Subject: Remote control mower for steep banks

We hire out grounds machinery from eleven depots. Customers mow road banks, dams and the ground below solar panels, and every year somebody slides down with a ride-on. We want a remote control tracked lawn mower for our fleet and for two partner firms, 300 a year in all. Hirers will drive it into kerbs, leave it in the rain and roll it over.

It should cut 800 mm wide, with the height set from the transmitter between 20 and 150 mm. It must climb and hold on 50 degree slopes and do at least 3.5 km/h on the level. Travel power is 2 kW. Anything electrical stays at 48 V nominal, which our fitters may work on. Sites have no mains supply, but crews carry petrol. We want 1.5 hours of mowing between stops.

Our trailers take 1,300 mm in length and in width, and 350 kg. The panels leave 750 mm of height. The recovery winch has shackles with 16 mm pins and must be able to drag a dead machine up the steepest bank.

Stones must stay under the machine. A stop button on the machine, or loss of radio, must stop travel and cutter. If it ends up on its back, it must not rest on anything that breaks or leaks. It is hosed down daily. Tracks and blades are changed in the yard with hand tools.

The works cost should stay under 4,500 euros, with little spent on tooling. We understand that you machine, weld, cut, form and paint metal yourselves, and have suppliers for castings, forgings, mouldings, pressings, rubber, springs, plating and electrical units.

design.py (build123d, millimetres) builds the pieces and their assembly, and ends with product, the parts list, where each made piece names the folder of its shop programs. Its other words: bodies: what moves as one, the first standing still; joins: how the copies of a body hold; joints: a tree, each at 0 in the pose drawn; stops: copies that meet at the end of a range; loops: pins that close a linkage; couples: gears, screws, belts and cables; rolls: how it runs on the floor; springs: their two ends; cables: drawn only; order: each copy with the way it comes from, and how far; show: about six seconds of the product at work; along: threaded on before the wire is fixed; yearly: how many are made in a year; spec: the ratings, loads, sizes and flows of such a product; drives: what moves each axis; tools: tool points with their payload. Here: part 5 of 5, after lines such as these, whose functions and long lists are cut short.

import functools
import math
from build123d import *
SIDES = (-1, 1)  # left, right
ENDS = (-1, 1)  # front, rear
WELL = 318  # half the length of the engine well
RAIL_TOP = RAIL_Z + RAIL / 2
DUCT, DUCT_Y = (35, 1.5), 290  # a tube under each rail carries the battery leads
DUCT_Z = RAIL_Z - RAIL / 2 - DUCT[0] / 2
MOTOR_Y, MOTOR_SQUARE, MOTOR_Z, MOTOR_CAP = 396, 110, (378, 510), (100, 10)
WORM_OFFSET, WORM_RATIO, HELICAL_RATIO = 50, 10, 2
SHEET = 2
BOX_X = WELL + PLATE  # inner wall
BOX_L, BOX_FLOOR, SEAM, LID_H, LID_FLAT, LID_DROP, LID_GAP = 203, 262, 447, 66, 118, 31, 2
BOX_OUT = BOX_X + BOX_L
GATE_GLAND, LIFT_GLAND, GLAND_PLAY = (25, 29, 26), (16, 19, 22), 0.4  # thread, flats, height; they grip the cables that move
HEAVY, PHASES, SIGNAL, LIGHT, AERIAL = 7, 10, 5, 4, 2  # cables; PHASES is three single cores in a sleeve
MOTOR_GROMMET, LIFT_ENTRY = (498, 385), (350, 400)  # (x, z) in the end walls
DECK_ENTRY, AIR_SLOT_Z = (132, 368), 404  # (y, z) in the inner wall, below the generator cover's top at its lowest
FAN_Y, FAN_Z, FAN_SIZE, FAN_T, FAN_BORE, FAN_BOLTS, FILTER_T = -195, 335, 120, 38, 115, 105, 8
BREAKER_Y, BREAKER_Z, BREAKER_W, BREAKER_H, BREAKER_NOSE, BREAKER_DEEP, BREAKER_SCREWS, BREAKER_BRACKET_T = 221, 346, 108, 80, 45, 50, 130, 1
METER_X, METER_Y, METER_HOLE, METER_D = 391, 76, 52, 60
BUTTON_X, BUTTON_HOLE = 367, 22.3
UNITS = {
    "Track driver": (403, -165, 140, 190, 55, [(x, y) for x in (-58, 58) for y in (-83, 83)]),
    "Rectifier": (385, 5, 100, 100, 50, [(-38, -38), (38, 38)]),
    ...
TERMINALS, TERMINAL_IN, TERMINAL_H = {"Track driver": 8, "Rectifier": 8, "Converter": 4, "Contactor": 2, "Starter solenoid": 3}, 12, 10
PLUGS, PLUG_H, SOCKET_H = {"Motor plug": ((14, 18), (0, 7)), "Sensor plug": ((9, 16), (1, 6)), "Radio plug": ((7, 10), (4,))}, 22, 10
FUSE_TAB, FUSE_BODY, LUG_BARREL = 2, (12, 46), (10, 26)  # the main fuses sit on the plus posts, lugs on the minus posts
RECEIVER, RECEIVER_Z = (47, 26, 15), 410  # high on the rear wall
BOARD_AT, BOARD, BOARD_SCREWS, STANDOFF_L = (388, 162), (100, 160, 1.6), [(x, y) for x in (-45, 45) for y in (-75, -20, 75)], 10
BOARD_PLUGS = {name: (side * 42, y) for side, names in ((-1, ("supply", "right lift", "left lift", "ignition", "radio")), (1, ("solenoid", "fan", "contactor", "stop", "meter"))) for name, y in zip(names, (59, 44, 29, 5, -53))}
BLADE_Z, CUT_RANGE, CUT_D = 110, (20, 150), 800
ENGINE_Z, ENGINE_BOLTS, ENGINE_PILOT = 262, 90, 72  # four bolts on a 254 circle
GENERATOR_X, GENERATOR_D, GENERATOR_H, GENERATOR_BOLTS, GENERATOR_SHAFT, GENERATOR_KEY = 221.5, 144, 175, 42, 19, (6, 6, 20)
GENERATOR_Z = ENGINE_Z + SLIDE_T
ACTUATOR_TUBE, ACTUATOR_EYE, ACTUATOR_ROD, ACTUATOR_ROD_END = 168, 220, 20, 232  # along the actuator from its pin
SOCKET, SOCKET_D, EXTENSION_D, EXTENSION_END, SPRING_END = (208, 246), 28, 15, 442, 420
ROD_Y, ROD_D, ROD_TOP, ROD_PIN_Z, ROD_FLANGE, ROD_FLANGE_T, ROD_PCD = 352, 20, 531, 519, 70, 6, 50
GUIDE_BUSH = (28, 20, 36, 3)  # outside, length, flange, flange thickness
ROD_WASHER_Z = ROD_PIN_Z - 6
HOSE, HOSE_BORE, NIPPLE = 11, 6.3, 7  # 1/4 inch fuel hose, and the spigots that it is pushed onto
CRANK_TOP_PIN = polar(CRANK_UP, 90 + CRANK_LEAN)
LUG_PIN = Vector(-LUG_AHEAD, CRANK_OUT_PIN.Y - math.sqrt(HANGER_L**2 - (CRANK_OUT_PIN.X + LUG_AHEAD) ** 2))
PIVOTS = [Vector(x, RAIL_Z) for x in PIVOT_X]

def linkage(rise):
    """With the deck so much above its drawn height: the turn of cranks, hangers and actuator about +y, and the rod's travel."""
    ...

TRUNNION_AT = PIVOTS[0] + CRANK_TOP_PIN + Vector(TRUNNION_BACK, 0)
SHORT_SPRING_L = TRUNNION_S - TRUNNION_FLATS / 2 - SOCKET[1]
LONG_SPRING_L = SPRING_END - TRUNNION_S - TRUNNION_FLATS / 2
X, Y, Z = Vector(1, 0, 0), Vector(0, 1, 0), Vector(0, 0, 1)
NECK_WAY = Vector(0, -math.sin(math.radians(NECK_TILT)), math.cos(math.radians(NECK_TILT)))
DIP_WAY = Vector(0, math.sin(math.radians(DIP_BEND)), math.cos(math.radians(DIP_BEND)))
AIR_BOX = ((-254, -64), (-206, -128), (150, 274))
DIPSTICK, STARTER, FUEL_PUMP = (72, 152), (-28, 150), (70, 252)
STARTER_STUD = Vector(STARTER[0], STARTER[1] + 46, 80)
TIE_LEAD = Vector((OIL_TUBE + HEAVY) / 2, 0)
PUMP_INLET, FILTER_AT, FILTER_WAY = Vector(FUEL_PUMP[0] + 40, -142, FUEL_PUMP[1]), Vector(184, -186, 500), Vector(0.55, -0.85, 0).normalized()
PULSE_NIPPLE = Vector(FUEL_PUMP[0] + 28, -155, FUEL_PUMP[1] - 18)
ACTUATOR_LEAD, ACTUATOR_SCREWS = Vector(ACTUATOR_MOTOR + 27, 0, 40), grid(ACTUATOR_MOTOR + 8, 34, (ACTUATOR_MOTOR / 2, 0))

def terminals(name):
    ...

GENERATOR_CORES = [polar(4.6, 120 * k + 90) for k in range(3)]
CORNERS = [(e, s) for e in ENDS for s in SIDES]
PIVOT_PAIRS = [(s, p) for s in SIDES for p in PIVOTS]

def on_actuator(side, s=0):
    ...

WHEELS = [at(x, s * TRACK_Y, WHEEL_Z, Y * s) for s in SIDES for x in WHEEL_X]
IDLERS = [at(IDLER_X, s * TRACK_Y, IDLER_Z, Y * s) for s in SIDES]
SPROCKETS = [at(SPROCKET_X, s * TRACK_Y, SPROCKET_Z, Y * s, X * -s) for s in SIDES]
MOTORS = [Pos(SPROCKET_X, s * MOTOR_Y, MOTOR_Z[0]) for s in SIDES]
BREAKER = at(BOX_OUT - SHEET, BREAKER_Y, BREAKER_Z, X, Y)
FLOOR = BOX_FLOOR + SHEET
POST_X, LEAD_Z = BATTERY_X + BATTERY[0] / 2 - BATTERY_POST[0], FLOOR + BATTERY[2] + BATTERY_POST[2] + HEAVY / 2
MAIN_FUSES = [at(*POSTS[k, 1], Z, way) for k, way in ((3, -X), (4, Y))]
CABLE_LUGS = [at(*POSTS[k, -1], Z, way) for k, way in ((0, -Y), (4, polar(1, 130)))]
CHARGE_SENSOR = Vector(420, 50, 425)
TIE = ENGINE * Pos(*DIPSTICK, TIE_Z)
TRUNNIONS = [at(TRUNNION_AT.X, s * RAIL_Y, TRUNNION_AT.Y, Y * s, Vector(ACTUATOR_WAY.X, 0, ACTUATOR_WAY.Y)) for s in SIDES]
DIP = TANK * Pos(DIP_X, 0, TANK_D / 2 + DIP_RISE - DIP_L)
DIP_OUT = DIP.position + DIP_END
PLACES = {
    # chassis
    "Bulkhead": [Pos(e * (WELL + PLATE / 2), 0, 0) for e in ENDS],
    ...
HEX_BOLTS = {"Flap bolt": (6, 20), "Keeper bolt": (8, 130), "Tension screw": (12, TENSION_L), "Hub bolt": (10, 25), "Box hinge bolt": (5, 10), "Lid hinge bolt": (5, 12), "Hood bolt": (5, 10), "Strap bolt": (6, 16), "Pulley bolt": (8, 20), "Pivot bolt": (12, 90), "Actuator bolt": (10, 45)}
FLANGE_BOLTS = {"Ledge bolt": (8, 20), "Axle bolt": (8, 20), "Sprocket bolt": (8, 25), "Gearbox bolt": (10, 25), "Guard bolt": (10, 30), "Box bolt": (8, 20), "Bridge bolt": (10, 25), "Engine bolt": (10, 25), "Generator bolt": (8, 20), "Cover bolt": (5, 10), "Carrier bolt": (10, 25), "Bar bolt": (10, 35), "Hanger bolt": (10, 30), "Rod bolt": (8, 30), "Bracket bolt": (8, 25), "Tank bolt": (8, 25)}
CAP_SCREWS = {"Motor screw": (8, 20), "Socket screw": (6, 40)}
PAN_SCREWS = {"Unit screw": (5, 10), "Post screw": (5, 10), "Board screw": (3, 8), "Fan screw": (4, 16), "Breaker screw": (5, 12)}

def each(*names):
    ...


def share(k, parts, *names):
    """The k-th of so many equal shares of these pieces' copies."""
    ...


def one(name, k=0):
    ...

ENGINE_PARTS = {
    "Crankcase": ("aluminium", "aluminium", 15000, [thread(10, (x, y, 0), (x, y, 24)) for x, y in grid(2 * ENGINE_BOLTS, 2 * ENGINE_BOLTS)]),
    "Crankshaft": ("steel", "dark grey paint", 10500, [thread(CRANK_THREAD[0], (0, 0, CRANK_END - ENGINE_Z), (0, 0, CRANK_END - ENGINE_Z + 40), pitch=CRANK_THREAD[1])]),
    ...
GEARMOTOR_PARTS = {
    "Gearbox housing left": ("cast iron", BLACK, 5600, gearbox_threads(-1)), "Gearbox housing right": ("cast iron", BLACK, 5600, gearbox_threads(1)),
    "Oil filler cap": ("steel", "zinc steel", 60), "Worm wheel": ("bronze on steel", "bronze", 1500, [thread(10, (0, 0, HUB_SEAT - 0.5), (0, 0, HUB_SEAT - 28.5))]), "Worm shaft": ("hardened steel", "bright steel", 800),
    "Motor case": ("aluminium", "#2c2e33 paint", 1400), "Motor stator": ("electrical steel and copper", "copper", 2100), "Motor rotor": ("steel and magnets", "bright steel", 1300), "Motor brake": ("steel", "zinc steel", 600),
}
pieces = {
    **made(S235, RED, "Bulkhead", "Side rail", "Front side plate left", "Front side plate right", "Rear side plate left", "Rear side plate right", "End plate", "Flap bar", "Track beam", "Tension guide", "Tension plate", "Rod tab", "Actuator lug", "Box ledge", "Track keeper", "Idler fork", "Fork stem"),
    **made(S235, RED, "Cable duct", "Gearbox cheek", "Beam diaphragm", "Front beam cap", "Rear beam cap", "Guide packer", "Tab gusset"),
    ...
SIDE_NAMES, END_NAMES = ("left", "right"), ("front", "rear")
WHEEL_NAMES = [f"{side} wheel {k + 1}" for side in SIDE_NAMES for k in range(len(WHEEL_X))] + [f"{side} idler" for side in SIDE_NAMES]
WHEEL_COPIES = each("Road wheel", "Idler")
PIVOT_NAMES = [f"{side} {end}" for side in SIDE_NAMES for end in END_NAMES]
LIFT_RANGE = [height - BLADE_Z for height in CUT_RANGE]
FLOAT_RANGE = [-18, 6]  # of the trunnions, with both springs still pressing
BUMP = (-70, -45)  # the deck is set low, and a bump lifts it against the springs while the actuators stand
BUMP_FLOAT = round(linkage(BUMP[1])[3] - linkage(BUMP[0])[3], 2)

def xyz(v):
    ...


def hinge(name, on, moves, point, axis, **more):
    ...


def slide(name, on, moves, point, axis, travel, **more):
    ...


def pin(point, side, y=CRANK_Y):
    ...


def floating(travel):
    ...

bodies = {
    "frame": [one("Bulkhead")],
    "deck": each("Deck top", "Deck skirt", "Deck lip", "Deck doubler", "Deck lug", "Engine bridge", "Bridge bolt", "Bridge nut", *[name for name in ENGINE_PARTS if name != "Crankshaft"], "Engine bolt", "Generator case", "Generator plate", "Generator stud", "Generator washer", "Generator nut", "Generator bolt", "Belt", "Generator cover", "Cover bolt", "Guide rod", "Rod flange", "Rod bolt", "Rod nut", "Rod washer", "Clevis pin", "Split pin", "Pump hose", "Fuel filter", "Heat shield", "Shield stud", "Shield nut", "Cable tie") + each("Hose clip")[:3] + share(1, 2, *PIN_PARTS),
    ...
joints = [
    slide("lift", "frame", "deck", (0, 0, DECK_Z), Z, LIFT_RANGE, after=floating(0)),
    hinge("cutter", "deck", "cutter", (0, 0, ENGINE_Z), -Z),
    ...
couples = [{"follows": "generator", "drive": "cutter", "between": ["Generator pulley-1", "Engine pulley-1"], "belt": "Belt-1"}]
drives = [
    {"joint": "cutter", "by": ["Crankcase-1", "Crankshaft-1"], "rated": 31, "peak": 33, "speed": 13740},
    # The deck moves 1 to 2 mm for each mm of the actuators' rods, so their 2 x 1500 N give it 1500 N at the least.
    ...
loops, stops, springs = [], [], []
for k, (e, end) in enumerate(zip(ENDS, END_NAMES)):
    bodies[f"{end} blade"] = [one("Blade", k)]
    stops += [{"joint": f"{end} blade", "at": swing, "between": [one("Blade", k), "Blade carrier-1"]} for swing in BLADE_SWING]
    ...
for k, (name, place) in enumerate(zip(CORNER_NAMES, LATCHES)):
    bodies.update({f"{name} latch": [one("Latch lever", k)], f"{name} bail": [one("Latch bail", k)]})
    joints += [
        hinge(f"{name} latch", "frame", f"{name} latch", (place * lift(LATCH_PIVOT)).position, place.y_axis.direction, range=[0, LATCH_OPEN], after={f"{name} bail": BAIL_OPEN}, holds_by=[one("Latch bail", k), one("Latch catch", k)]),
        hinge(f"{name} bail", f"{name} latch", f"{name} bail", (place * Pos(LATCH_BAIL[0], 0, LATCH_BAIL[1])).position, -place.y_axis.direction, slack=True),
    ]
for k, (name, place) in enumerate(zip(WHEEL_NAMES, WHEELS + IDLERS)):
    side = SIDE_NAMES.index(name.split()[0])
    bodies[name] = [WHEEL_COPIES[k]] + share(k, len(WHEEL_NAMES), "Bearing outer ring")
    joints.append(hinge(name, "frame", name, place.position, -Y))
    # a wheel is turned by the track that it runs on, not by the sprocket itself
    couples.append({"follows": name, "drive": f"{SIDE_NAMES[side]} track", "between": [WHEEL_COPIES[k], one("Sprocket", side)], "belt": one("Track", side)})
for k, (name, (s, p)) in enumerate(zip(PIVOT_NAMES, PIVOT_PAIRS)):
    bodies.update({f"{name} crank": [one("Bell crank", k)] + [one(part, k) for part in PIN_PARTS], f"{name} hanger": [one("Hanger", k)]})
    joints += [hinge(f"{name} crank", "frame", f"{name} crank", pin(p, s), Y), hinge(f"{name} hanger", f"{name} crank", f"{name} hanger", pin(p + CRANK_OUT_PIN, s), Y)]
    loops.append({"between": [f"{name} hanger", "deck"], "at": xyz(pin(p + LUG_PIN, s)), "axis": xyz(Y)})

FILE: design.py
for k, (s, side) in enumerate(zip(SIDES, SIDE_NAMES)):
    bodies.update({
        f"{side} sprocket": share(k, 2, "Sprocket", "Sprocket hub", "Sprocket bolt", "Sprocket key", "Hub washer", "Hub bolt", "Worm wheel"),
        f"{side} worm": [one("Worm shaft", k)],
        f"{side} rotor": [one("Motor rotor", k)],
        f"{side} bars": share(k, 2, "Link bar", "Bar bush", "Bar bolt", "Bar nut"),
        f"{side} actuator": share(k, 2, "Actuator housing", "Actuator motor cap", "Actuator screw"),
        f"{side} rod": share(k, 2, "Actuator rod", "Rod extension", "Socket screw", "Socket nut", "Float spring", "Lift spring", "Spring washer", "Spring nut"),
        f"{side} trunnion": share(k, 2, "Trunnion", "Trunnion washer", "Trunnion nut"),
    })
    joints += [
        hinge(f"{side} track", "frame", f"{side} sprocket", SPROCKETS[k].position, -Y),
        hinge(f"{side} worm", "frame", f"{side} worm", PLACES["Worm shaft"][k].position, Z),
        hinge(f"{side} rotor", "frame", f"{side} rotor", MOTORS[k].position, Z),
        hinge(f"{side} bars", f"{side} front crank", f"{side} bars", pin(PIVOTS[0] + CRANK_TOP_PIN, s), Y),
        hinge(f"{side} actuator", "frame", f"{side} actuator", on_actuator(s).position, Y),
        slide(f"{side} rod", f"{side} actuator", f"{side} rod", on_actuator(s, ACTUATOR_TUBE).position, on_actuator(s).z_axis.direction, sorted(round(linkage(rise)[3], 2) for rise in LIFT_RANGE), after=floating(0), holds_by=[one("Actuator housing", k), one("Actuator rod", k)]),
        # The trunnion slides along the rod between its two springs, so that the deck rides over a bump
        slide(f"{side} trunnion", f"{side} rod", f"{side} trunnion", TRUNNIONS[k].position, on_actuator(s).z_axis.direction, FLOAT_RANGE, holds_by="load"),
    ]
    loops += [
        {"between": [f"{side} bars", f"{side} rear crank"], "at": xyz(pin(PIVOTS[1] + CRANK_TOP_PIN, s)), "axis": xyz(Y)},
        {"between": [f"{side} trunnion", f"{side} bars"], "at": xyz(pin(TRUNNION_AT, s)), "axis": xyz(Y)},
    ]
    springs += [
        {"copy": one("Guide spring", k), "from": ["frame", [0, s * ROD_Y, RAIL_TOP + GUIDE_BUSH[3]]], "to": ["deck", [0, s * ROD_Y, ROD_WASHER_Z]]},
        {"copy": one("Float spring", k), "from": [f"{side} rod", xyz(on_actuator(s, SOCKET[1]).position)], "to": [f"{side} trunnion", xyz(on_actuator(s, SOCKET[1] + SHORT_SPRING_L).position)]},
        {"copy": one("Lift spring", k), "from": [f"{side} trunnion", xyz(on_actuator(s, SPRING_END - LONG_SPRING_L).position)], "to": [f"{side} rod", xyz(on_actuator(s, SPRING_END).position)]},
    ]
    couples += [
        {"follows": f"{side} worm", "drive": f"{side} track", "ratio": s * WORM_RATIO, "between": [one("Worm shaft", k), one("Worm wheel", k)], "unit": True},
        {"follows": f"{side} rotor", "drive": f"{side} worm", "ratio": -HELICAL_RATIO, "between": [one("Motor rotor", k), one("Worm shaft", k)], "unit": True},
    ]
    drives += [
        # 3.2 N m x 20 x 0.75 at the rated 25 A; the driver gives three times that for a climb
        {"joint": f"{side} track", "by": [one("Motor stator", k), one("Motor rotor", k)], "rated": 48, "peak": 140, "speed": 900, "brake": True},
    ]

# ---- Welds, press fits and glue
SIDE_PLATES = [f"{end.capitalize()} side plate {side}-1" for end in END_NAMES for side in SIDE_NAMES]
GUARD_LEGS = ["Guard leg right-1", "Guard leg left-1", "Guard leg left-2", "Guard leg right-2"]
GUARD_PLATES = each("Front guard plate", "Rear guard plate")
welds = [("Tank neck-1", "Tank shell-1"), ("Dip pipe-1", "Tank shell-1"), ("Battery box wall-1", "Battery box-1"), ("Control box wall-1", "Control box-1")] + [(copy, "Deck top-1") for copy in each("Deck skirt", "Deck lip", "Deck doubler", "Deck lug")]
for k, (end, side) in enumerate((end, side) for end in range(2) for side in range(2)):
    box, cap = ("Battery", "Control")[end], one(("Front beam cap", "Rear beam cap")[end], side)
    welds += [(one("Bulkhead", end), copy) for copy in (one("Side rail", side), one("Cable duct", side), one("Track beam", side), cap, SIDE_PLATES[k])]
    welds += [(cap, one("Track beam", side)), (one("Beam diaphragm", k), one("Track beam", k // 2)), (one("Deck lip", end), one("Deck skirt", side))] + [(one("Tab gusset", k), one(part, k // 2)) for part in ("Rod tab", "Side rail")]
    welds += [(SIDE_PLATES[k], one("End plate", k)), (SIDE_PLATES[k], one("Flap bar", end))] + [(one(part, k), one("Side rail", k // 2)) for part in ("Actuator lug", "Rail sleeve")]
    welds += [(one("Guard arch", side), one("Guard cross tube", end)), (one("Guard arch", side), GUARD_LEGS[k]), (GUARD_LEGS[k], one("Guard return", k)), (one("Guard return", k), GUARD_PLATES[k])]
    welds += [(one(f"{box} box end", side), one(f"{box} {part}")) for part in ("box", "box wall")] + [(one("Lid end", k), one(f"{box} lid"))]
for k in range(2):
    welds += [(one(a, k), one(b, k)) for a, b in (("Tension guide", "Front beam cap"), ("Tension guide", "Guide packer"), ("Guide packer", "Track beam"), ("Tension plate", "Tension guide"), ("Tension plate", "Track beam"), ("Rod tab", "Side rail"), ("Fork stem", "Idler fork"), ("Guide rod", "Rod flange"), ("Tank foot", "Tank end"), ("Tow lug", "Rear guard plate"))]
    welds += [(one("Tank end", k), "Tank shell-1"), (one("Tow lug", k), one("Guard return", 2 + k))] + [(one("Gearbox cheek", k), copy) for copy in ("Bulkhead-2", SIDE_PLATES[2 + k], one("End plate", 2 + k))]
joins = [[a, b, "weld"] for a, b in welds]
joins += [[ring, WHEEL_COPIES[k // 2], "press"] for k, ring in enumerate(each("Bearing outer ring"))]
joins += [[one("Guide bush", k), one("Rod tab", k), "press"] for k in range(2)] + [[copy, "Control box-1", "press"] for copy in each("Standoff", "Hood nut")] + [[copy, "Engine bridge-1", "press"] for copy in each("Generator stud")]
joins += [[copy, "Deck top-1", "press"] for copy in each("Shield stud")] + [["Cable tie-1", "Starter-1", "tie"]]
joins += [["Receiver-1", "Control box-1", "glue"], ["Stop label-1", "Control lid-1", "glue"], ["Battery pad-1", "Battery strap-1", "glue"], ["Battery pad-2", "Battery box-1", "glue"], ["Battery pad-3", "Battery box wall-1", "glue"]]
for k, box in enumerate(each("Battery box", "Control box")):
    joins += [[one("Lid gasket", k), box, "glue"]] + [[copy, box, "press"] for copy in share(k, 2, "Box hinge nut")]
joins += [[one("Meter display", k), one("Meter", k), "glue"] for k in range(2)] + [["Pump hose-1", copy, "press"] for copy in each("Fuel pump", "Fuel filter")] + [[copy, "Pump hose-1", "clamp"] for copy in each("Hose clip")[:2]]


# ---- Order of assembly; every screw in a tapped hole is set with thread locker
def put(copies, way=None, travel=0, **more):
    step = {"put": [copies] if isinstance(copies, str) else copies, **more}
    return [{**step, "from": xyz(way), "travel": travel} if way else step]


def fit(name, travel, k=0, parts=1, sense=1):
    """A share of a piece's copies, each along its own axis; those that come the same way go in one step."""
    ways = {}
    for copy in share(k, parts, name):
        ways.setdefault(tuple(xyz(PLACES[name][int(copy.rsplit("-", 1)[1]) - 1].z_axis.direction * sense)), []).append(copy)
    return [step for way, copies in ways.items() for step in put(copies, way, travel)]


def bolt_up(bolt, nut=None, k=0, parts=1):
    length = {**HEX_BOLTS, **FLANGE_BOLTS, **CAP_SCREWS, **PAN_SCREWS}[bolt][1]
    return fit(bolt, length + 1, k, parts) + (fit(nut, 20, k, parts) if nut else [])


def group(name, steps, way, travel, **more):
    return [{"group": name, "steps": steps}] + put(f"@{name}", way, travel, **more)


def both(name, way, travel):
    """Two copies that come from opposite ways."""
    return [step for k, s in enumerate(SIDES) for step in put(one(name, k), way * s, travel)]


def wheel_steps(k):
    """The k-th wheel with its axle, bearings and spacers."""
    way, axle = (WHEELS + IDLERS)[k].z_axis.direction, each("Wheel axle", "Idler axle")[k]
    rings = [[one("Bearing outer ring", 2 * k + i), one("Bearing inner ring", 2 * k + i)] for i in range(2)]
    return put(WHEEL_COPIES[k]) + put(rings[0], way, 30) + put(axle, -way, 110) + put(rings[1], -way, 40) + fit("Bearing spacer", 20, k, len(WHEEL_NAMES))


def linkage_steps(k, s):
    inward, pins = Y * -s, [2 * k, 2 * k + 1]
    steps = put(one("Link bar", 2 * k + 1)) + bolt_up("Bar bolt", None, k, 2) + put(share(k, 2, "Bar bush"), inward, 30) + put(share(k, 2, "Bell crank"), inward, 30)
    steps += put(one("Link bar", 2 * k), inward, 30) + fit("Bar nut", 20, k, 2) + put(share(k, 2, "Hanger"), inward, 30)
    return steps + put([one("Hanger bush", i + j) for i in pins for j in (0, 4)], inward, 20) + bolt_up("Hanger bolt", "Hanger nut", k, 4)


def actuator_steps(k, s):
    way = on_actuator(s).z_axis.direction
    steps = put(share(k, 2, "Actuator housing", "Actuator motor cap", "Actuator screw", "Actuator rod")) + put(one("Rod extension", k), way, 40) + bolt_up("Socket screw", "Socket nut", k, 2)
    return steps + [step for name in ("Float spring", "Trunnion", "Lift spring", "Spring washer", "Spring nut") for step in put(one(name, k), way, 210)]


def box_steps(k, e, box):
    steps = put(one(f"{box} box")) + fit("Box hinge nut", 10, k, 2) + put(one(f"{box} box wall"), X * -e, 20) + both(f"{box} box end", Y, 20)
    for i in (2 * k, 2 * k + 1):
        steps += put([one(part, i) for part in ("Latch base", "Latch lever", "Latch bail")], X * -e, 30)
    return steps + fit("Latch rivet", 20, k, 2, -1)


def fan_guard_steps(k):
    """The nuts go in sideways, between the fan's two flanges."""
    nuts = [step for i, s in enumerate(SIDES) for step in put(share(2 * k + i, 4, "Fan nut"), path=[[ENDS[k] * 10, 0, 0], [0, s * 30, 0], [0, 0, 200]])]
    return fit(("Fan guard", "Fan filter")[k], 20) + bolt_up("Fan screw", None, k, 2) + nuts


def lid_steps(k, e, box):
    steps = put(one(f"{box} lid")) + put(one("Lid end", 2 * k), -Y, 20) + put(one("Lid end", 2 * k + 1), Y, 20) + fit("Latch catch", 20, k, 2) + fit("Catch rivet", 20, k, 2)
    for i in (2 * k, 2 * k + 1):
        steps += put([one("Hinge fixed leaf", i), one("Hinge moving leaf", i)], X * e, 20)
    return steps + bolt_up("Lid hinge bolt", "Lid hinge nut", k, 2)


order = put("Bulkhead-1") + put(each("Side rail"), X, 50) + put(each("Cable duct"), X, 50) + put("Bulkhead-2", X, 50) + fit("Rail sleeve", 45)
for k, (e, s) in enumerate(CORNERS):
    order += put(SIDE_PLATES[k], X * e, 50) + put(one("End plate", k), X * e, 30)
order += both("Gearbox cheek", Y, 30) + both("Flap bar", X, 40) + both("Track beam", Y, 60) + put(each("Beam diaphragm"), -Z, 100) + put(each("Front beam cap", "Rear beam cap", "Guide packer"), Z, 50)
order += put(each("Tension guide"), Z, 50) + put(each("Tension plate"), Z, 50) + both("Rod tab", Y, 40) + put(each("Tab gusset"), -Z, 40) + put(each("Actuator lug"), Z, 50)
order += fit("Guide bush", 30) + put(each("Box ledge"), Z, 160) + bolt_up("Ledge bolt", "Ledge nut")
order += fit("Pivot sleeve", 30, sense=-1)
for k, (s, side) in enumerate(zip(SIDES, SIDE_NAMES)):
    order += group(f"{side} actuator", actuator_steps(k, s), Z, 60) + bolt_up("Actuator bolt", "Actuator nut", k, 2) + group(f"{side} linkage", linkage_steps(k, s), Y * -s, 70)
order += fit("Trunnion washer", 25) + fit("Trunnion nut", 25) + fit("Pivot washer", 15) + bolt_up("Pivot bolt") + fit("Rail washer", 25) + fit("Pivot nut", 25)
order += put(each("Front tank bracket", "Rear tank bracket"), Z, 100) + bolt_up("Bracket bolt", "Bracket nut")
for k, (s, side) in enumerate(zip(SIDES, SIDE_NAMES)):
    fork = put(one("Idler fork", k)) + put(one("Fork stem", k), X, 20) + group(f"{side} idler", wheel_steps(len(WHEELS) + k), -X, 90) + bolt_up("Axle bolt", None, len(WHEELS) + k, len(WHEEL_NAMES))
    order += group(f"{side} fork", fork, -X, 170) + group(f"{side} tension screw", put(one("Tension screw", k)) + put(one("Tension nut", k), -X, 90), X, 80)
    order += put([one(f"Gearbox housing {side}")] + share(k, 2, *list(GEARMOTOR_PARTS)[2:]), Z, 320)
order += bolt_up("Gearbox bolt", None, 0, 2) + put(each("Gearbox shim"), Z, 250) + bolt_up("Gearbox bolt", None, 1, 2)
order += fit("Motor screw", 150) + fit("Sprocket key", 15) + fit("Sprocket hub", 60) + fit("Sprocket", 60) + bolt_up("Sprocket bolt") + fit("Hub washer", 20) + bolt_up("Hub bolt")
for k in range(len(WHEELS)):
    order += group(WHEEL_NAMES[k], wheel_steps(k), -Z, 90) + bolt_up("Axle bolt", None, k, len(WHEEL_NAMES))
for k, name in enumerate(PIVOT_NAMES):
    order += group(f"{name} keeper", put(one("Track keeper", k)) + put(share(k, len(PIVOT_NAMES), "Keeper spacer"), Z, 30), -Z, 50) + bolt_up("Keeper bolt", "Keeper nut", k, len(PIVOT_NAMES))

generator = put("Generator plate-1") + put(each("Generator case", "Generator rotor"), Z, 50) + bolt_up("Generator bolt") + fit("Generator key", 15) + put("Generator pulley-1", -Z, 40) + fit("Pulley washer", 20) + bolt_up("Pulley bolt")
power = put("Engine bridge-1") + fit("Generator stud", 25, sense=-1) + put(each(*ENGINE_PARTS), Z, 100) + bolt_up("Engine bolt") + fit("Crank key", 15) + put("Engine pulley-1", -Z, 100)
power += group("generator", generator, Z, 60) + fit("Generator washer", 20) + fit("Generator nut", 20)
power += put("Belt-1", in_place="wound")  # it is endless, and is laid over the pulleys with the generator slid forward
deck = put("Deck top-1") + put(each("Deck skirt"), -Z, 20) + put(each("Deck lip"), -Z, 120) + put(each("Deck doubler"), -Z, 120) + put(each("Deck lug"), Z, 20)
deck += fit("Shield stud", 25, sense=-1) + fit("Heat shield", 20) + fit("Shield nut", 20)  # before the engine, whose muffler covers these nuts
for k, side in enumerate(SIDE_NAMES):
    deck += group(f"{side} guide rod", put(one("Rod flange", k)) + put(one("Guide rod", k), Z, 20), Z, 20)
deck += bolt_up("Rod bolt", "Rod nut") + group("power unit", power, Z, 60) + bolt_up("Bridge bolt", "Bridge nut") + put("Cutter hub-1", -Z, 130)
rotor = put("Blade carrier-1") + put(each("Blade"), -Z, 30) + put(each("Blade bush"), -Z, 20) + fit("Blade bolt", 40) + fit("Blade nut", 20)
deck += group("rotor", rotor, -Z, 50) + bolt_up("Carrier bolt") + fit("Clamp washer", 20) + fit("Crank bolt", 100)
order += group("deck", deck, -Z, 560) + bolt_up("Hanger bolt", None, 1, 2)  # the chassis is lowered over the deck, which stands on its skirt
for copy, (s, pivot) in zip(share(1, 2, "Hanger nut"), PIVOT_PAIRS):  # each nut is brought in under the nearer bulkhead
    order += put(copy, path=[[0, -s * 16, 0], [math.copysign(WELL + 80, pivot.X) - (pivot + LUG_PIN).X, 0, 0], [0, 0, 400]])
order += fit("Guide spring", 190) + fit("Rod washer", 30) + fit("Clevis pin", 50) + put(each("Split pin"), in_place="opened")
order += put(each("Track"), in_place="wound")  # it is endless: with the idler right back it is hooked over the sprocket and levered over the idler

batteries = box_steps(0, -1, "Battery") + fit("Blanking grommet", 10) + put("Battery pad-2", X, 20) + put("Battery pad-3", -X, 20) + [step for copy in each("Traction battery", "Starter battery") for step in put(copy, Z, 200)]
batteries += group("battery strap", put("Battery strap-1") + put("Battery pad-1", -Z, 180), Z, 200) + bolt_up("Strap bolt", "Strap nut") + put(each("Main fuse", "Battery link", "Cable lug"), Z, 30) + bolt_up("Post screw")
controls = box_steps(1, 1, "Control") + fit("Hood nut", 10) + fit("Cable grommet", 10) + [step for name in ("Generator gland", "Starter gland", "Gate gland nut") for step in fit(name, 12)]
controls += fit("Standoff", 20, sense=-1) + put(each(*UNITS, *PLUGS), Z, 200) + fit("Receiver", 20) + bolt_up("Unit screw") + fit("Relay board", 190) + bolt_up("Board screw")
controls += group("fan", put(each("Fan frame", "Fan rotor")) + fan_guard_steps(1), None, 0, path=[[-4, 0, 0], [0, 0, 190]]) + fan_guard_steps(0) + put("Fan hood-1", X, 50) + bolt_up("Hood bolt")
controls += put(each("Breaker", "Breaker handle"), path=[[-40, 0, 0], [0, 0, 160]]) + put("Breaker bracket-1", path=[[-4, 0, 0], [0, 0, 140]]) + bolt_up("Breaker screw", "Breaker nut") + put(each("Branch fuse", "Charge sensor"), Z, 170)
panel = [step for k in range(2) for step in put(share(k, 2, "Meter", "Meter display"), Z, 50)] + fit("Meter ring", 60) + put("Stop label-1", Z, 20) + put(each("Stop button body", "Stop button head"), Z, 60) + fit("Stop button ring", 70)
order += group("battery box", batteries, Z, 200) + group("control box", controls, Z, 200) + fit("Rail grommet", 10, sense=-1) + put(each("Box shim"), Z, 120) + bolt_up("Box bolt", "Box nut")
order += fit("Lift gland", 12) + fit("Lift gland nut", 12) + put(each("Lid gasket"), Z, 20)
for k, (e, box) in enumerate(zip(ENDS, ("Battery", "Control"))):
    order += group(f"{box.lower()} lid", lid_steps(k, e, box) + (panel if e > 0 else []), Z, 60, aside={copy: [-e * 20, 0, 0] for copy in share(k, 2, "Latch bail")})
tank = put("Tank shell-1") + fit("Tank neck", 20) + fit("Dip pipe", 160) + fit("Tank end", 20) + both("Tank foot", X, 20) + put(each("Fuel cap", "Cap vent"), NECK_WAY, 20)
order += bolt_up("Box hinge bolt") + fit("Tank mount", 20) + group("tank", tank, Z, 100) + bolt_up("Tank bolt", "Tank nut")
order += put("Cable tie-1", in_place="tied") + put("Generator cover-1", Z, 280) + bolt_up("Cover bolt")
order += group("pump hose", put("Pump hose-1") + put("Hose clip-1", -X, 12) + put("Hose clip-2", FILTER_WAY, 12), X, 14) + put("Fuel filter-1", FILTER_WAY, 14) + put("Hose clip-3", FILTER_WAY, 12) + put("Hose clip-4", DIP_WAY, 12)
order += both("Flap", X, 30) + both("Flap strip", X, 30) + bolt_up("Flap bolt", "Flap nut")
guard = put("Guard arch-1") + put(each("Guard cross tube"), Y, 30) + put("Guard arch-2", Y, 30) + put(GUARD_LEGS, -Z, 40) + put(each("Guard return"), -Z, 40)
guard += put(GUARD_PLATES, -Z, 120) + put(each("Tow lug"), Z, 120)
order += group("guard", guard, Z, 450) + put(each("Guard shim"), Z, 100) + bolt_up("Guard bolt", "Guard nut")


# ---- Cables and hoses
def cable(d, finish, *runs):
    """Each run is (body, corner, corner, ...), bent round at 3.3 diameters; from one run to the next the cable hangs free."""
    through = []
    for body, *corners in runs:
        points = [Vector(corner) for corner in corners]
        ways = [(b - a).normalized() for a, b in zip(points, points[1:])]
        stations = [(points[0], ways[0])]
        for corner, u, v in zip(points[1:], ways, ways[1:]):
            tangent = 3.3 * d * math.tan(math.radians(u.get_angle(v) / 2))
            stations += [(corner - u * tangent, u), (corner + v * tangent, v)]
        through += [[body, xyz(point), xyz(way)] for point, way in stations + [(points[-1], ways[-1])]]
    return {"d": d, "finish": finish, "through": through}


def terminal(name, k):
    return Vector(*UNITS[name][:2], FLOOR + TERMINAL_H) + terminals(name)[k]


def lead_end(place, reach):
    """Where a cable leaves a lug or a fuse on a battery's post."""
    return (place * Pos(reach, 0, HEAVY / 2)).position


def pole(k, top):
    return (BREAKER * Pos((k - 1.5) * BREAKER_W / 4, top * (BREAKER_H / 2 - 10), -22)).position


def plug(name):
    return Vector(*BOARD_AT, FLOOR + STANDOFF_L + BOARD[2]) + Vector(BOARD_PLUGS[name])


def over(point, z):
    return Vector(point.X, point.Y, z)


def leave(point, z):
    return point, over(point, z)


def reach(point, z):
    return over(point, z), point

def bridge(a, b, z, *between):
    """From one terminal straight up or down to a height, across, and onto another."""
    return "frame", *leave(a, z), *[(x, y, z) for x, y in between], *reach(b, z)


def through_duct(side, layer, x):
    """Down from the batteries and along a duct to the control box, as the upper (1) or the lower (-1) of two leads."""
    y, z = side * DUCT_Y, DUCT_Z + layer * 4.5
    return (x, y, LEAD_Z), (x, y, z), (BOX_X + 20, y, z)


RED_WIRE, BLACK_WIRE, WHITE_WIRE = "red plastic", "black rubber", "white plastic"
DRIVER, RECTIFIER, CONVERTER, CONTACTOR, SOLENOID = ([terminal(name, k) for k in range(TERMINALS[name])] for name in UNITS)
for _, places in PLUGS.values():
    for k in places:
        DRIVER[k] += Z * (PLUG_H - TERMINAL_H)
GATE_Y, GATE_Z = DECK_ENTRY
GATE_OUT, GENERATOR_TOP = BOX_X - GATE_GLAND[2] - 3, GENERATOR_Z + GENERATOR_H + 10
GATE_BEND = GATE_OUT - 12  # the starter's leads leave their gland straight
CORE_RISE = 15  # inside the box the generator's cores run so much above their gland, over the driver's leads
LIE = Z * HEAVY / 2
RECEIVER_FACE, PUMP = Vector(BOX_OUT - SHEET - RECEIVER[2], 0, RECEIVER_Z), Vector(FUEL_PUMP[0], -142, ENGINE_Z + FUEL_PUMP[1])
ON_ENGINE = Z * ENGINE_Z
TIED, STARTER_POST = TIE.position + TIE_LEAD, STARTER_STUD + ON_ENGINE
# Supply rails
#   48 V, 100 A: four 12 V blocks in series through a 150 A fuse and breaker pole 1, and the generator through rectifier and pole 2, to the contactor; 16 mm2.
#     The generator has a 16 mm2 core for each phase. The regulator reads the sensor on the pack's lead, and lowers its voltage to keep the charge under 6 A.
#   12 V, 200 A to crank: the starter battery through a 150 A fuse to the starter solenoid; 16 mm2.
#     A 25 A fuse leads from there to pole 4, which feeds the relay board, 15 A. The converter, fed by pole 3 and a 25 A fuse, charges through that line.
#   5 V, 0.3 A: the relay board's regulator, for its processor and the receiver.
# Loads and inputs
#   Track motors, 80 A peak: the driver's two channels, behind the contactor; three 6 mm2 cores through the end walls to a keyed plug.
#   Their Hall sensors and spring brakes: the driver's inputs and brake outputs; 7 cores through the same grommets, to a keyed plug.
#   Lift actuators, 4 A each, with their own end switches: the 30 A reversing relays K1 and K2, fed through K5; 2 x 1 mm2.
#   Starter: the solenoid, switched by K3. Fan and meters: 12 V and 48 V, as soon as the breaker is on.
#   Tilt sensor: on the relay board. Beyond 40 degrees it opens the contactor until K1 and K2 have run the lift down for 20 s, and keeps it down.
#   Stop button: in series with the coils of all five relays and the contactor. It cuts lift, starter and driver, so the brakes close,
#     and K4 earths the ignition. Loss of radio drops the relays too. After either, nothing starts until it is reset from the transmitter.
cables = [
    # 48 V
    cable(HEAVY, RED_WIRE, ("frame", lead_end(MAIN_FUSES[0], 35) - Y * 11, *through_duct(-1, -1, POST_X - 35), (420, -DUCT_Y, DUCT_Z - 4.5), (420, -DUCT_Y, CHARGE_SENSOR.Z), (420, 100, CHARGE_SENSOR.Z), *reach(pole(0, 1), CHARGE_SENSOR.Z))),
    cable(HEAVY, BLACK_WIRE, ("frame", lead_end(CABLE_LUGS[0], LUG_BARREL[1]), *through_duct(-1, 1, POST_X), (380, -DUCT_Y, DUCT_Z + 4.5), (380, -DUCT_Y, 364), *reach(DRIVER[2], 364))),
    cable(HEAVY, RED_WIRE, ("frame", *leave(pole(0, -1), 280), (502, 130, 280), (502, 130, 378), *reach(CONTACTOR[1], 378))),
    cable(HEAVY, RED_WIRE, bridge(CONTACTOR[0], DRIVER[3], 370, (396, -168))),
    cable(HEAVY, RED_WIRE, bridge(RECTIFIER[5], pole(1, 1), 412)),
    cable(HEAVY, RED_WIRE, ("frame", *leave(pole(1, -1), 272), (480, 135, 272), (480, 135, 339), CONTACTOR[1] + Vector(1, 4, -5))),
    cable(HEAVY, BLACK_WIRE, bridge(RECTIFIER[3], DRIVER[5], 356, (378, -25), (378, -90))),
    cable(LIGHT, RED_WIRE, ("frame", *leave(pole(2, -1), 292), (462, 234, 292), (462, 125, 292), (462, 125, 339), CONTACTOR[1] + Vector(-1, 4, -5))),
    cable(LIGHT, RED_WIRE, bridge(pole(2, 1), CONVERTER[1], 400)),
    cable(LIGHT, BLACK_WIRE, bridge(CONVERTER[0], RECTIFIER[4], 340)),
    cable(LIGHT, BLACK_WIRE, ("frame", CHARGE_SENSOR - Z * 13, over(CHARGE_SENSOR, 372), *reach(RECTIFIER[7], 372))),
    # 12 V
    cable(HEAVY, RED_WIRE, ("frame", lead_end(MAIN_FUSES[1], FUSE_BODY[1]), *through_duct(1, 1, POST_X), (368, 284, SOLENOID[1].Z + 4), SOLENOID[1] + LIE)),
    cable(HEAVY, BLACK_WIRE, ("frame", lead_end(CABLE_LUGS[1], LUG_BARREL[1]), lead_end(CABLE_LUGS[1], 54), *through_duct(1, -1, POST_X - 35), (370, 297, SOLENOID[2].Z + 4), SOLENOID[2] + LIE)),
    cable(HEAVY, RED_WIRE, ("frame", *leave(SOLENOID[0], GATE_Z - 4.5), (392, GATE_Y, GATE_Z - 4.5), (GATE_BEND, GATE_Y, GATE_Z - 4.5)), ("deck", (150, 145, 442), (135, 147, 442)), ("deck", TIED + Z * 15, over(TIED, STARTER_POST.Z), STARTER_POST + X * 110, STARTER_POST + X * 4)),  # its arch from the gland to the tie takes up the lift
    cable(HEAVY, BLACK_WIRE, ("frame", *leave(SOLENOID[2] + 2 * LIE, GATE_Z + 4.5), (392, GATE_Y, GATE_Z + 4.5), (GATE_BEND, GATE_Y, GATE_Z + 4.5), (264, 150, 360), (236, 144, 322)), ("deck", (129, 95, 380), (116, 98, 401), (96, 92, 412))),  # its sag takes up the lift
    cable(LIGHT, RED_WIRE, bridge(CONVERTER[3], pole(3, 1) - Y * 4.3, 393, (461, pole(3, 1).Y - 4.3))),
    cable(LIGHT, BLACK_WIRE, ("frame", *leave(CONVERTER[2], 352), (455, 30, 352), (455, 297, 352), (420, 297, 320), SOLENOID[2] + Vector(4, 0, -4))),
    cable(LIGHT, RED_WIRE, ("frame", SOLENOID[1] + Vector(4, 0, -4), (440, 270, 320), (440, 270, 408), *reach(pole(3, 1), 408))),
    cable(LIGHT, RED_WIRE, ("frame", *leave(pole(3, -1), 296), (450, 240, 296), (430, 236, 310), *reach(plug("supply"), 310))),
    cable(LIGHT, BLACK_WIRE, ("frame", SOLENOID[2] - Vector(4, 0, 4), (355, 280, 320), *reach(plug("supply") + Y * 5, 320))),
    # control
    cable(SIGNAL, WHITE_WIRE, ("frame", *leave(plug("ignition"), GATE_Z), (346, GATE_Y - 6.5, GATE_Z), (GATE_OUT, GATE_Y - 6.5, GATE_Z)), ("deck", (150, 130, 430), (104, 128, 486), (62, 132, 506), (28, 180, 496), (12, 184, 452), (4, 175, 446))),
    cable(LIGHT, BLACK_WIRE, ("frame", *leave(plug("solenoid"), 295), (408, 235, 295), (408, 250, 295))),
    cable(LIGHT, BLACK_WIRE, ("frame", *leave(plug("contactor"), 300), (485, 118, 300), (485, 100, 300))),
    cable(LIGHT, BLACK_WIRE, ("frame", *leave(plug("fan"), 356), (450, 20, 356), (505, -90, 335), (505, FAN_Y + FAN_SIZE / 2, FAN_Z))),
    cable(LIGHT, BLACK_WIRE, ("frame", RECEIVER_FACE + Y * 12, (480, 12, RECEIVER_Z), (440, 30, 392), *reach(plug("radio"), 392))),
    cable(LIGHT, BLACK_WIRE, ("frame", RECEIVER_FACE - Y * 12, (480, -12, RECEIVER_Z), *reach(DRIVER[4], RECEIVER_Z))),
    # fuel
    cable(HOSE, BLACK_WIRE, ("frame", DIP_OUT - DIP_WAY * 11, DIP_OUT + DIP_WAY * 10), ("deck", (210, -332, 598), (218, -330, 598)), ("deck", (254, -288, 578), (254, -276, 568)), ("deck", FILTER_AT + FILTER_WAY * 30, FILTER_AT + FILTER_WAY * 14)),  # its loop takes up the lift, and clears the actuator
    cable(9, BLACK_WIRE, ("deck", PUMP - Vector(24, 0, 30), PUMP - Vector(36, 0, 45), (18, -196, 438), (-28, -196, 402), (-28, -162, 402))),
    cable(9, BLACK_WIRE, ("deck", PULSE_NIPPLE + ON_ENGINE, (128, -155, 478), (124, -126, 424), (96, -92, 424))),  # the pump's pulse hose
    cable(10, BLACK_WIRE, ("deck", (AIR_BOX[0][1], -170, 446), (14, -170, 446), (14, -126, 446))),  # the crankcase's breather
]
for k, (core, way) in enumerate(zip(GENERATOR_CORES, (Z, X, Y))):
    y, z, lane, apart = core.X - GATE_Y, GATE_Z - core.Y, 408 - core.X, way * 8.4 - Vector(2.8, 2.8, 2.8)
    high = z + CORE_RISE
    free = [Vector(corner) + apart for corner in ((150, -128, 396), (150, -95, GENERATOR_TOP), (150, -28, GENERATOR_TOP))]
    cables.append(cable(HEAVY, BLACK_WIRE, ("frame", *leave(RECTIFIER[2 - k], high), (lane, RECTIFIER[2 - k].Y, high), (lane, y, high), (374, y, high), (342, y, z), (GATE_OUT, y, z)), ("deck", *free, (GENERATOR_X - 24, free[-1].Y, free[-1].Z))))
for k, (s, side) in enumerate(zip(SIDES, SIDE_NAMES)):
    (x, z), nose, (lift_x, lift_z) = MOTOR_GROMMET, MOTOR_Z[1] - 18, LIFT_ENTRY
    for d, y, level, lane, left, right in ((PHASES, MOTOR_Y + 6, z - 3.5, 430, 0, 7), (SIGNAL, MOTOR_Y - 8, z + 5.5, 444, 1, 6)):
        inside = reach(DRIVER[left], level) if s < 0 else ((lane, 282, level), (lane, -20, level), *reach(DRIVER[right], level))
        cables.append(cable(d, BLACK_WIRE, ("frame", (x - 5, s * y, nose), (x + 14, s * (y + 8), level + 36), (x, s * (y - 28), level), (x, s * 282, level), *inside)))
    aerial = ((x + 18, s * RECEIVER[0] / 2, RECEIVER_Z), (x + 18, s * 270, RECEIVER_Z), (x + 6.5, s * 296, z + 3.5), (x + 6.5, s * 330, z + 3.5), (x + 26, s * 348, z + 3.5), (x + 26, s * 348, SEAM))
    cables.append(cable(AERIAL, BLACK_WIRE, ("frame", *aerial)))  # its stiff sleeve stands a quarter wave clear of the steel
    lead = on_actuator(s) * Pos(ACTUATOR_LEAD)
    inside = ((lift_x, s * 272, lift_z), *[(400, y, lift_z) for y in (-200, 130) if s < 0], *reach(plug(f"{side} lift"), lift_z))
    cables.append(cable(SIGNAL, BLACK_WIRE, (f"{side} actuator", lead.position, (lead * Pos(22, 0, 0)).position, (lead * Pos(16, 0, -34)).position), ("frame", (326, s * 352, lift_z + 8), (lift_x, s * 348, lift_z), *inside)))
for (x, y, z), lane, end in (((BUTTON_X, 0, 469), 20, plug("stop")), ((METER_X, METER_Y, 479), 30, plug("meter")), ((METER_X, -METER_Y, 479), -100, RECTIFIER[6])):
    cables.append(cable(LIGHT, BLACK_WIRE, ("rear lid", (x, y, z), (x, y, 452), (488, lane, 462)), ("frame", (490, lane + 110, 436), (455, lane + 110, 436), *reach(end, 436))))

product = {
    "name": "Remote control tracked lawn mower",
    "yearly": 300,
    "pieces": pieces,
    "bodies": bodies,
    "joins": joins,
    "joints": joints,
    "stops": stops,
    "loops": loops,
    "couples": couples,
    "springs": springs,
    "drives": drives,
    "tools": [{"on": "Blade carrier-1", "at": [0, 0, BLADE_Z], "payload_kg": 0}],
    # The wheels roll on the two tracks, the tracks lie on the ground, and each has its own sprocket to drive it
    "rolls": {"along": [-1, 0, 0], "wheels": [["left wheel 1", "Road wheel-1"], ["right wheel 1", "Road wheel-5"]], "driven_by": "left wheel 1"},
    "cables": cables,
    "order": order,
    "show": [
        {"move": {"cutter": 720}, "seconds": 1},
        {"move": {"lift": BUMP[0], "cutter": 1800, **floating(0)}, "seconds": 1.5},
        {"move": {"left track": 200, "right track": 200, "cutter": 2700}, "seconds": 1, "steady": True},
        {"move": {"left track": 300, "right track": 300, "cutter": 3150, "lift": BUMP[1], **floating(BUMP_FLOAT)}, "seconds": 0.5, "steady": True},
        {"move": {"left track": 400, "right track": 400, "cutter": 3600, "lift": BUMP[0], **floating(0)}, "seconds": 0.5, "steady": True},
        {"move": {"lift": 35, "cutter": 4320, **floating(0)}, "seconds": 1.5},
        {"move": {"left track": 0, "right track": 0, "cutter": 5040}, "seconds": 1},
    ],
    "spec": {
        "size": [1140, 1140, 700], "grams": 280000, "volts": 48, "watts": 2000,
        "work": [{"drive": "left rod", "by": "motor", "out": "lift", "travel": CUT_RANGE[1] - CUT_RANGE[0], "newtons": 450, "rated": 1500}],  # each actuator lifts half of the deck
        "flows": [{"of": "petrol", "bar": 0.1, "in": xyz(DIP.position + Z * 2), "out": xyz(DIP_OUT - DIP_WAY * 2), "bore": 5}],
        "loads": [{"on": copy, "newtons": 1100, "way": [1, 0, 0]} for copy in each("Tow lug")] + [{"joint": "left track", "newton_metres": 100}],  # the mower on a 50 degree slope
    },
}
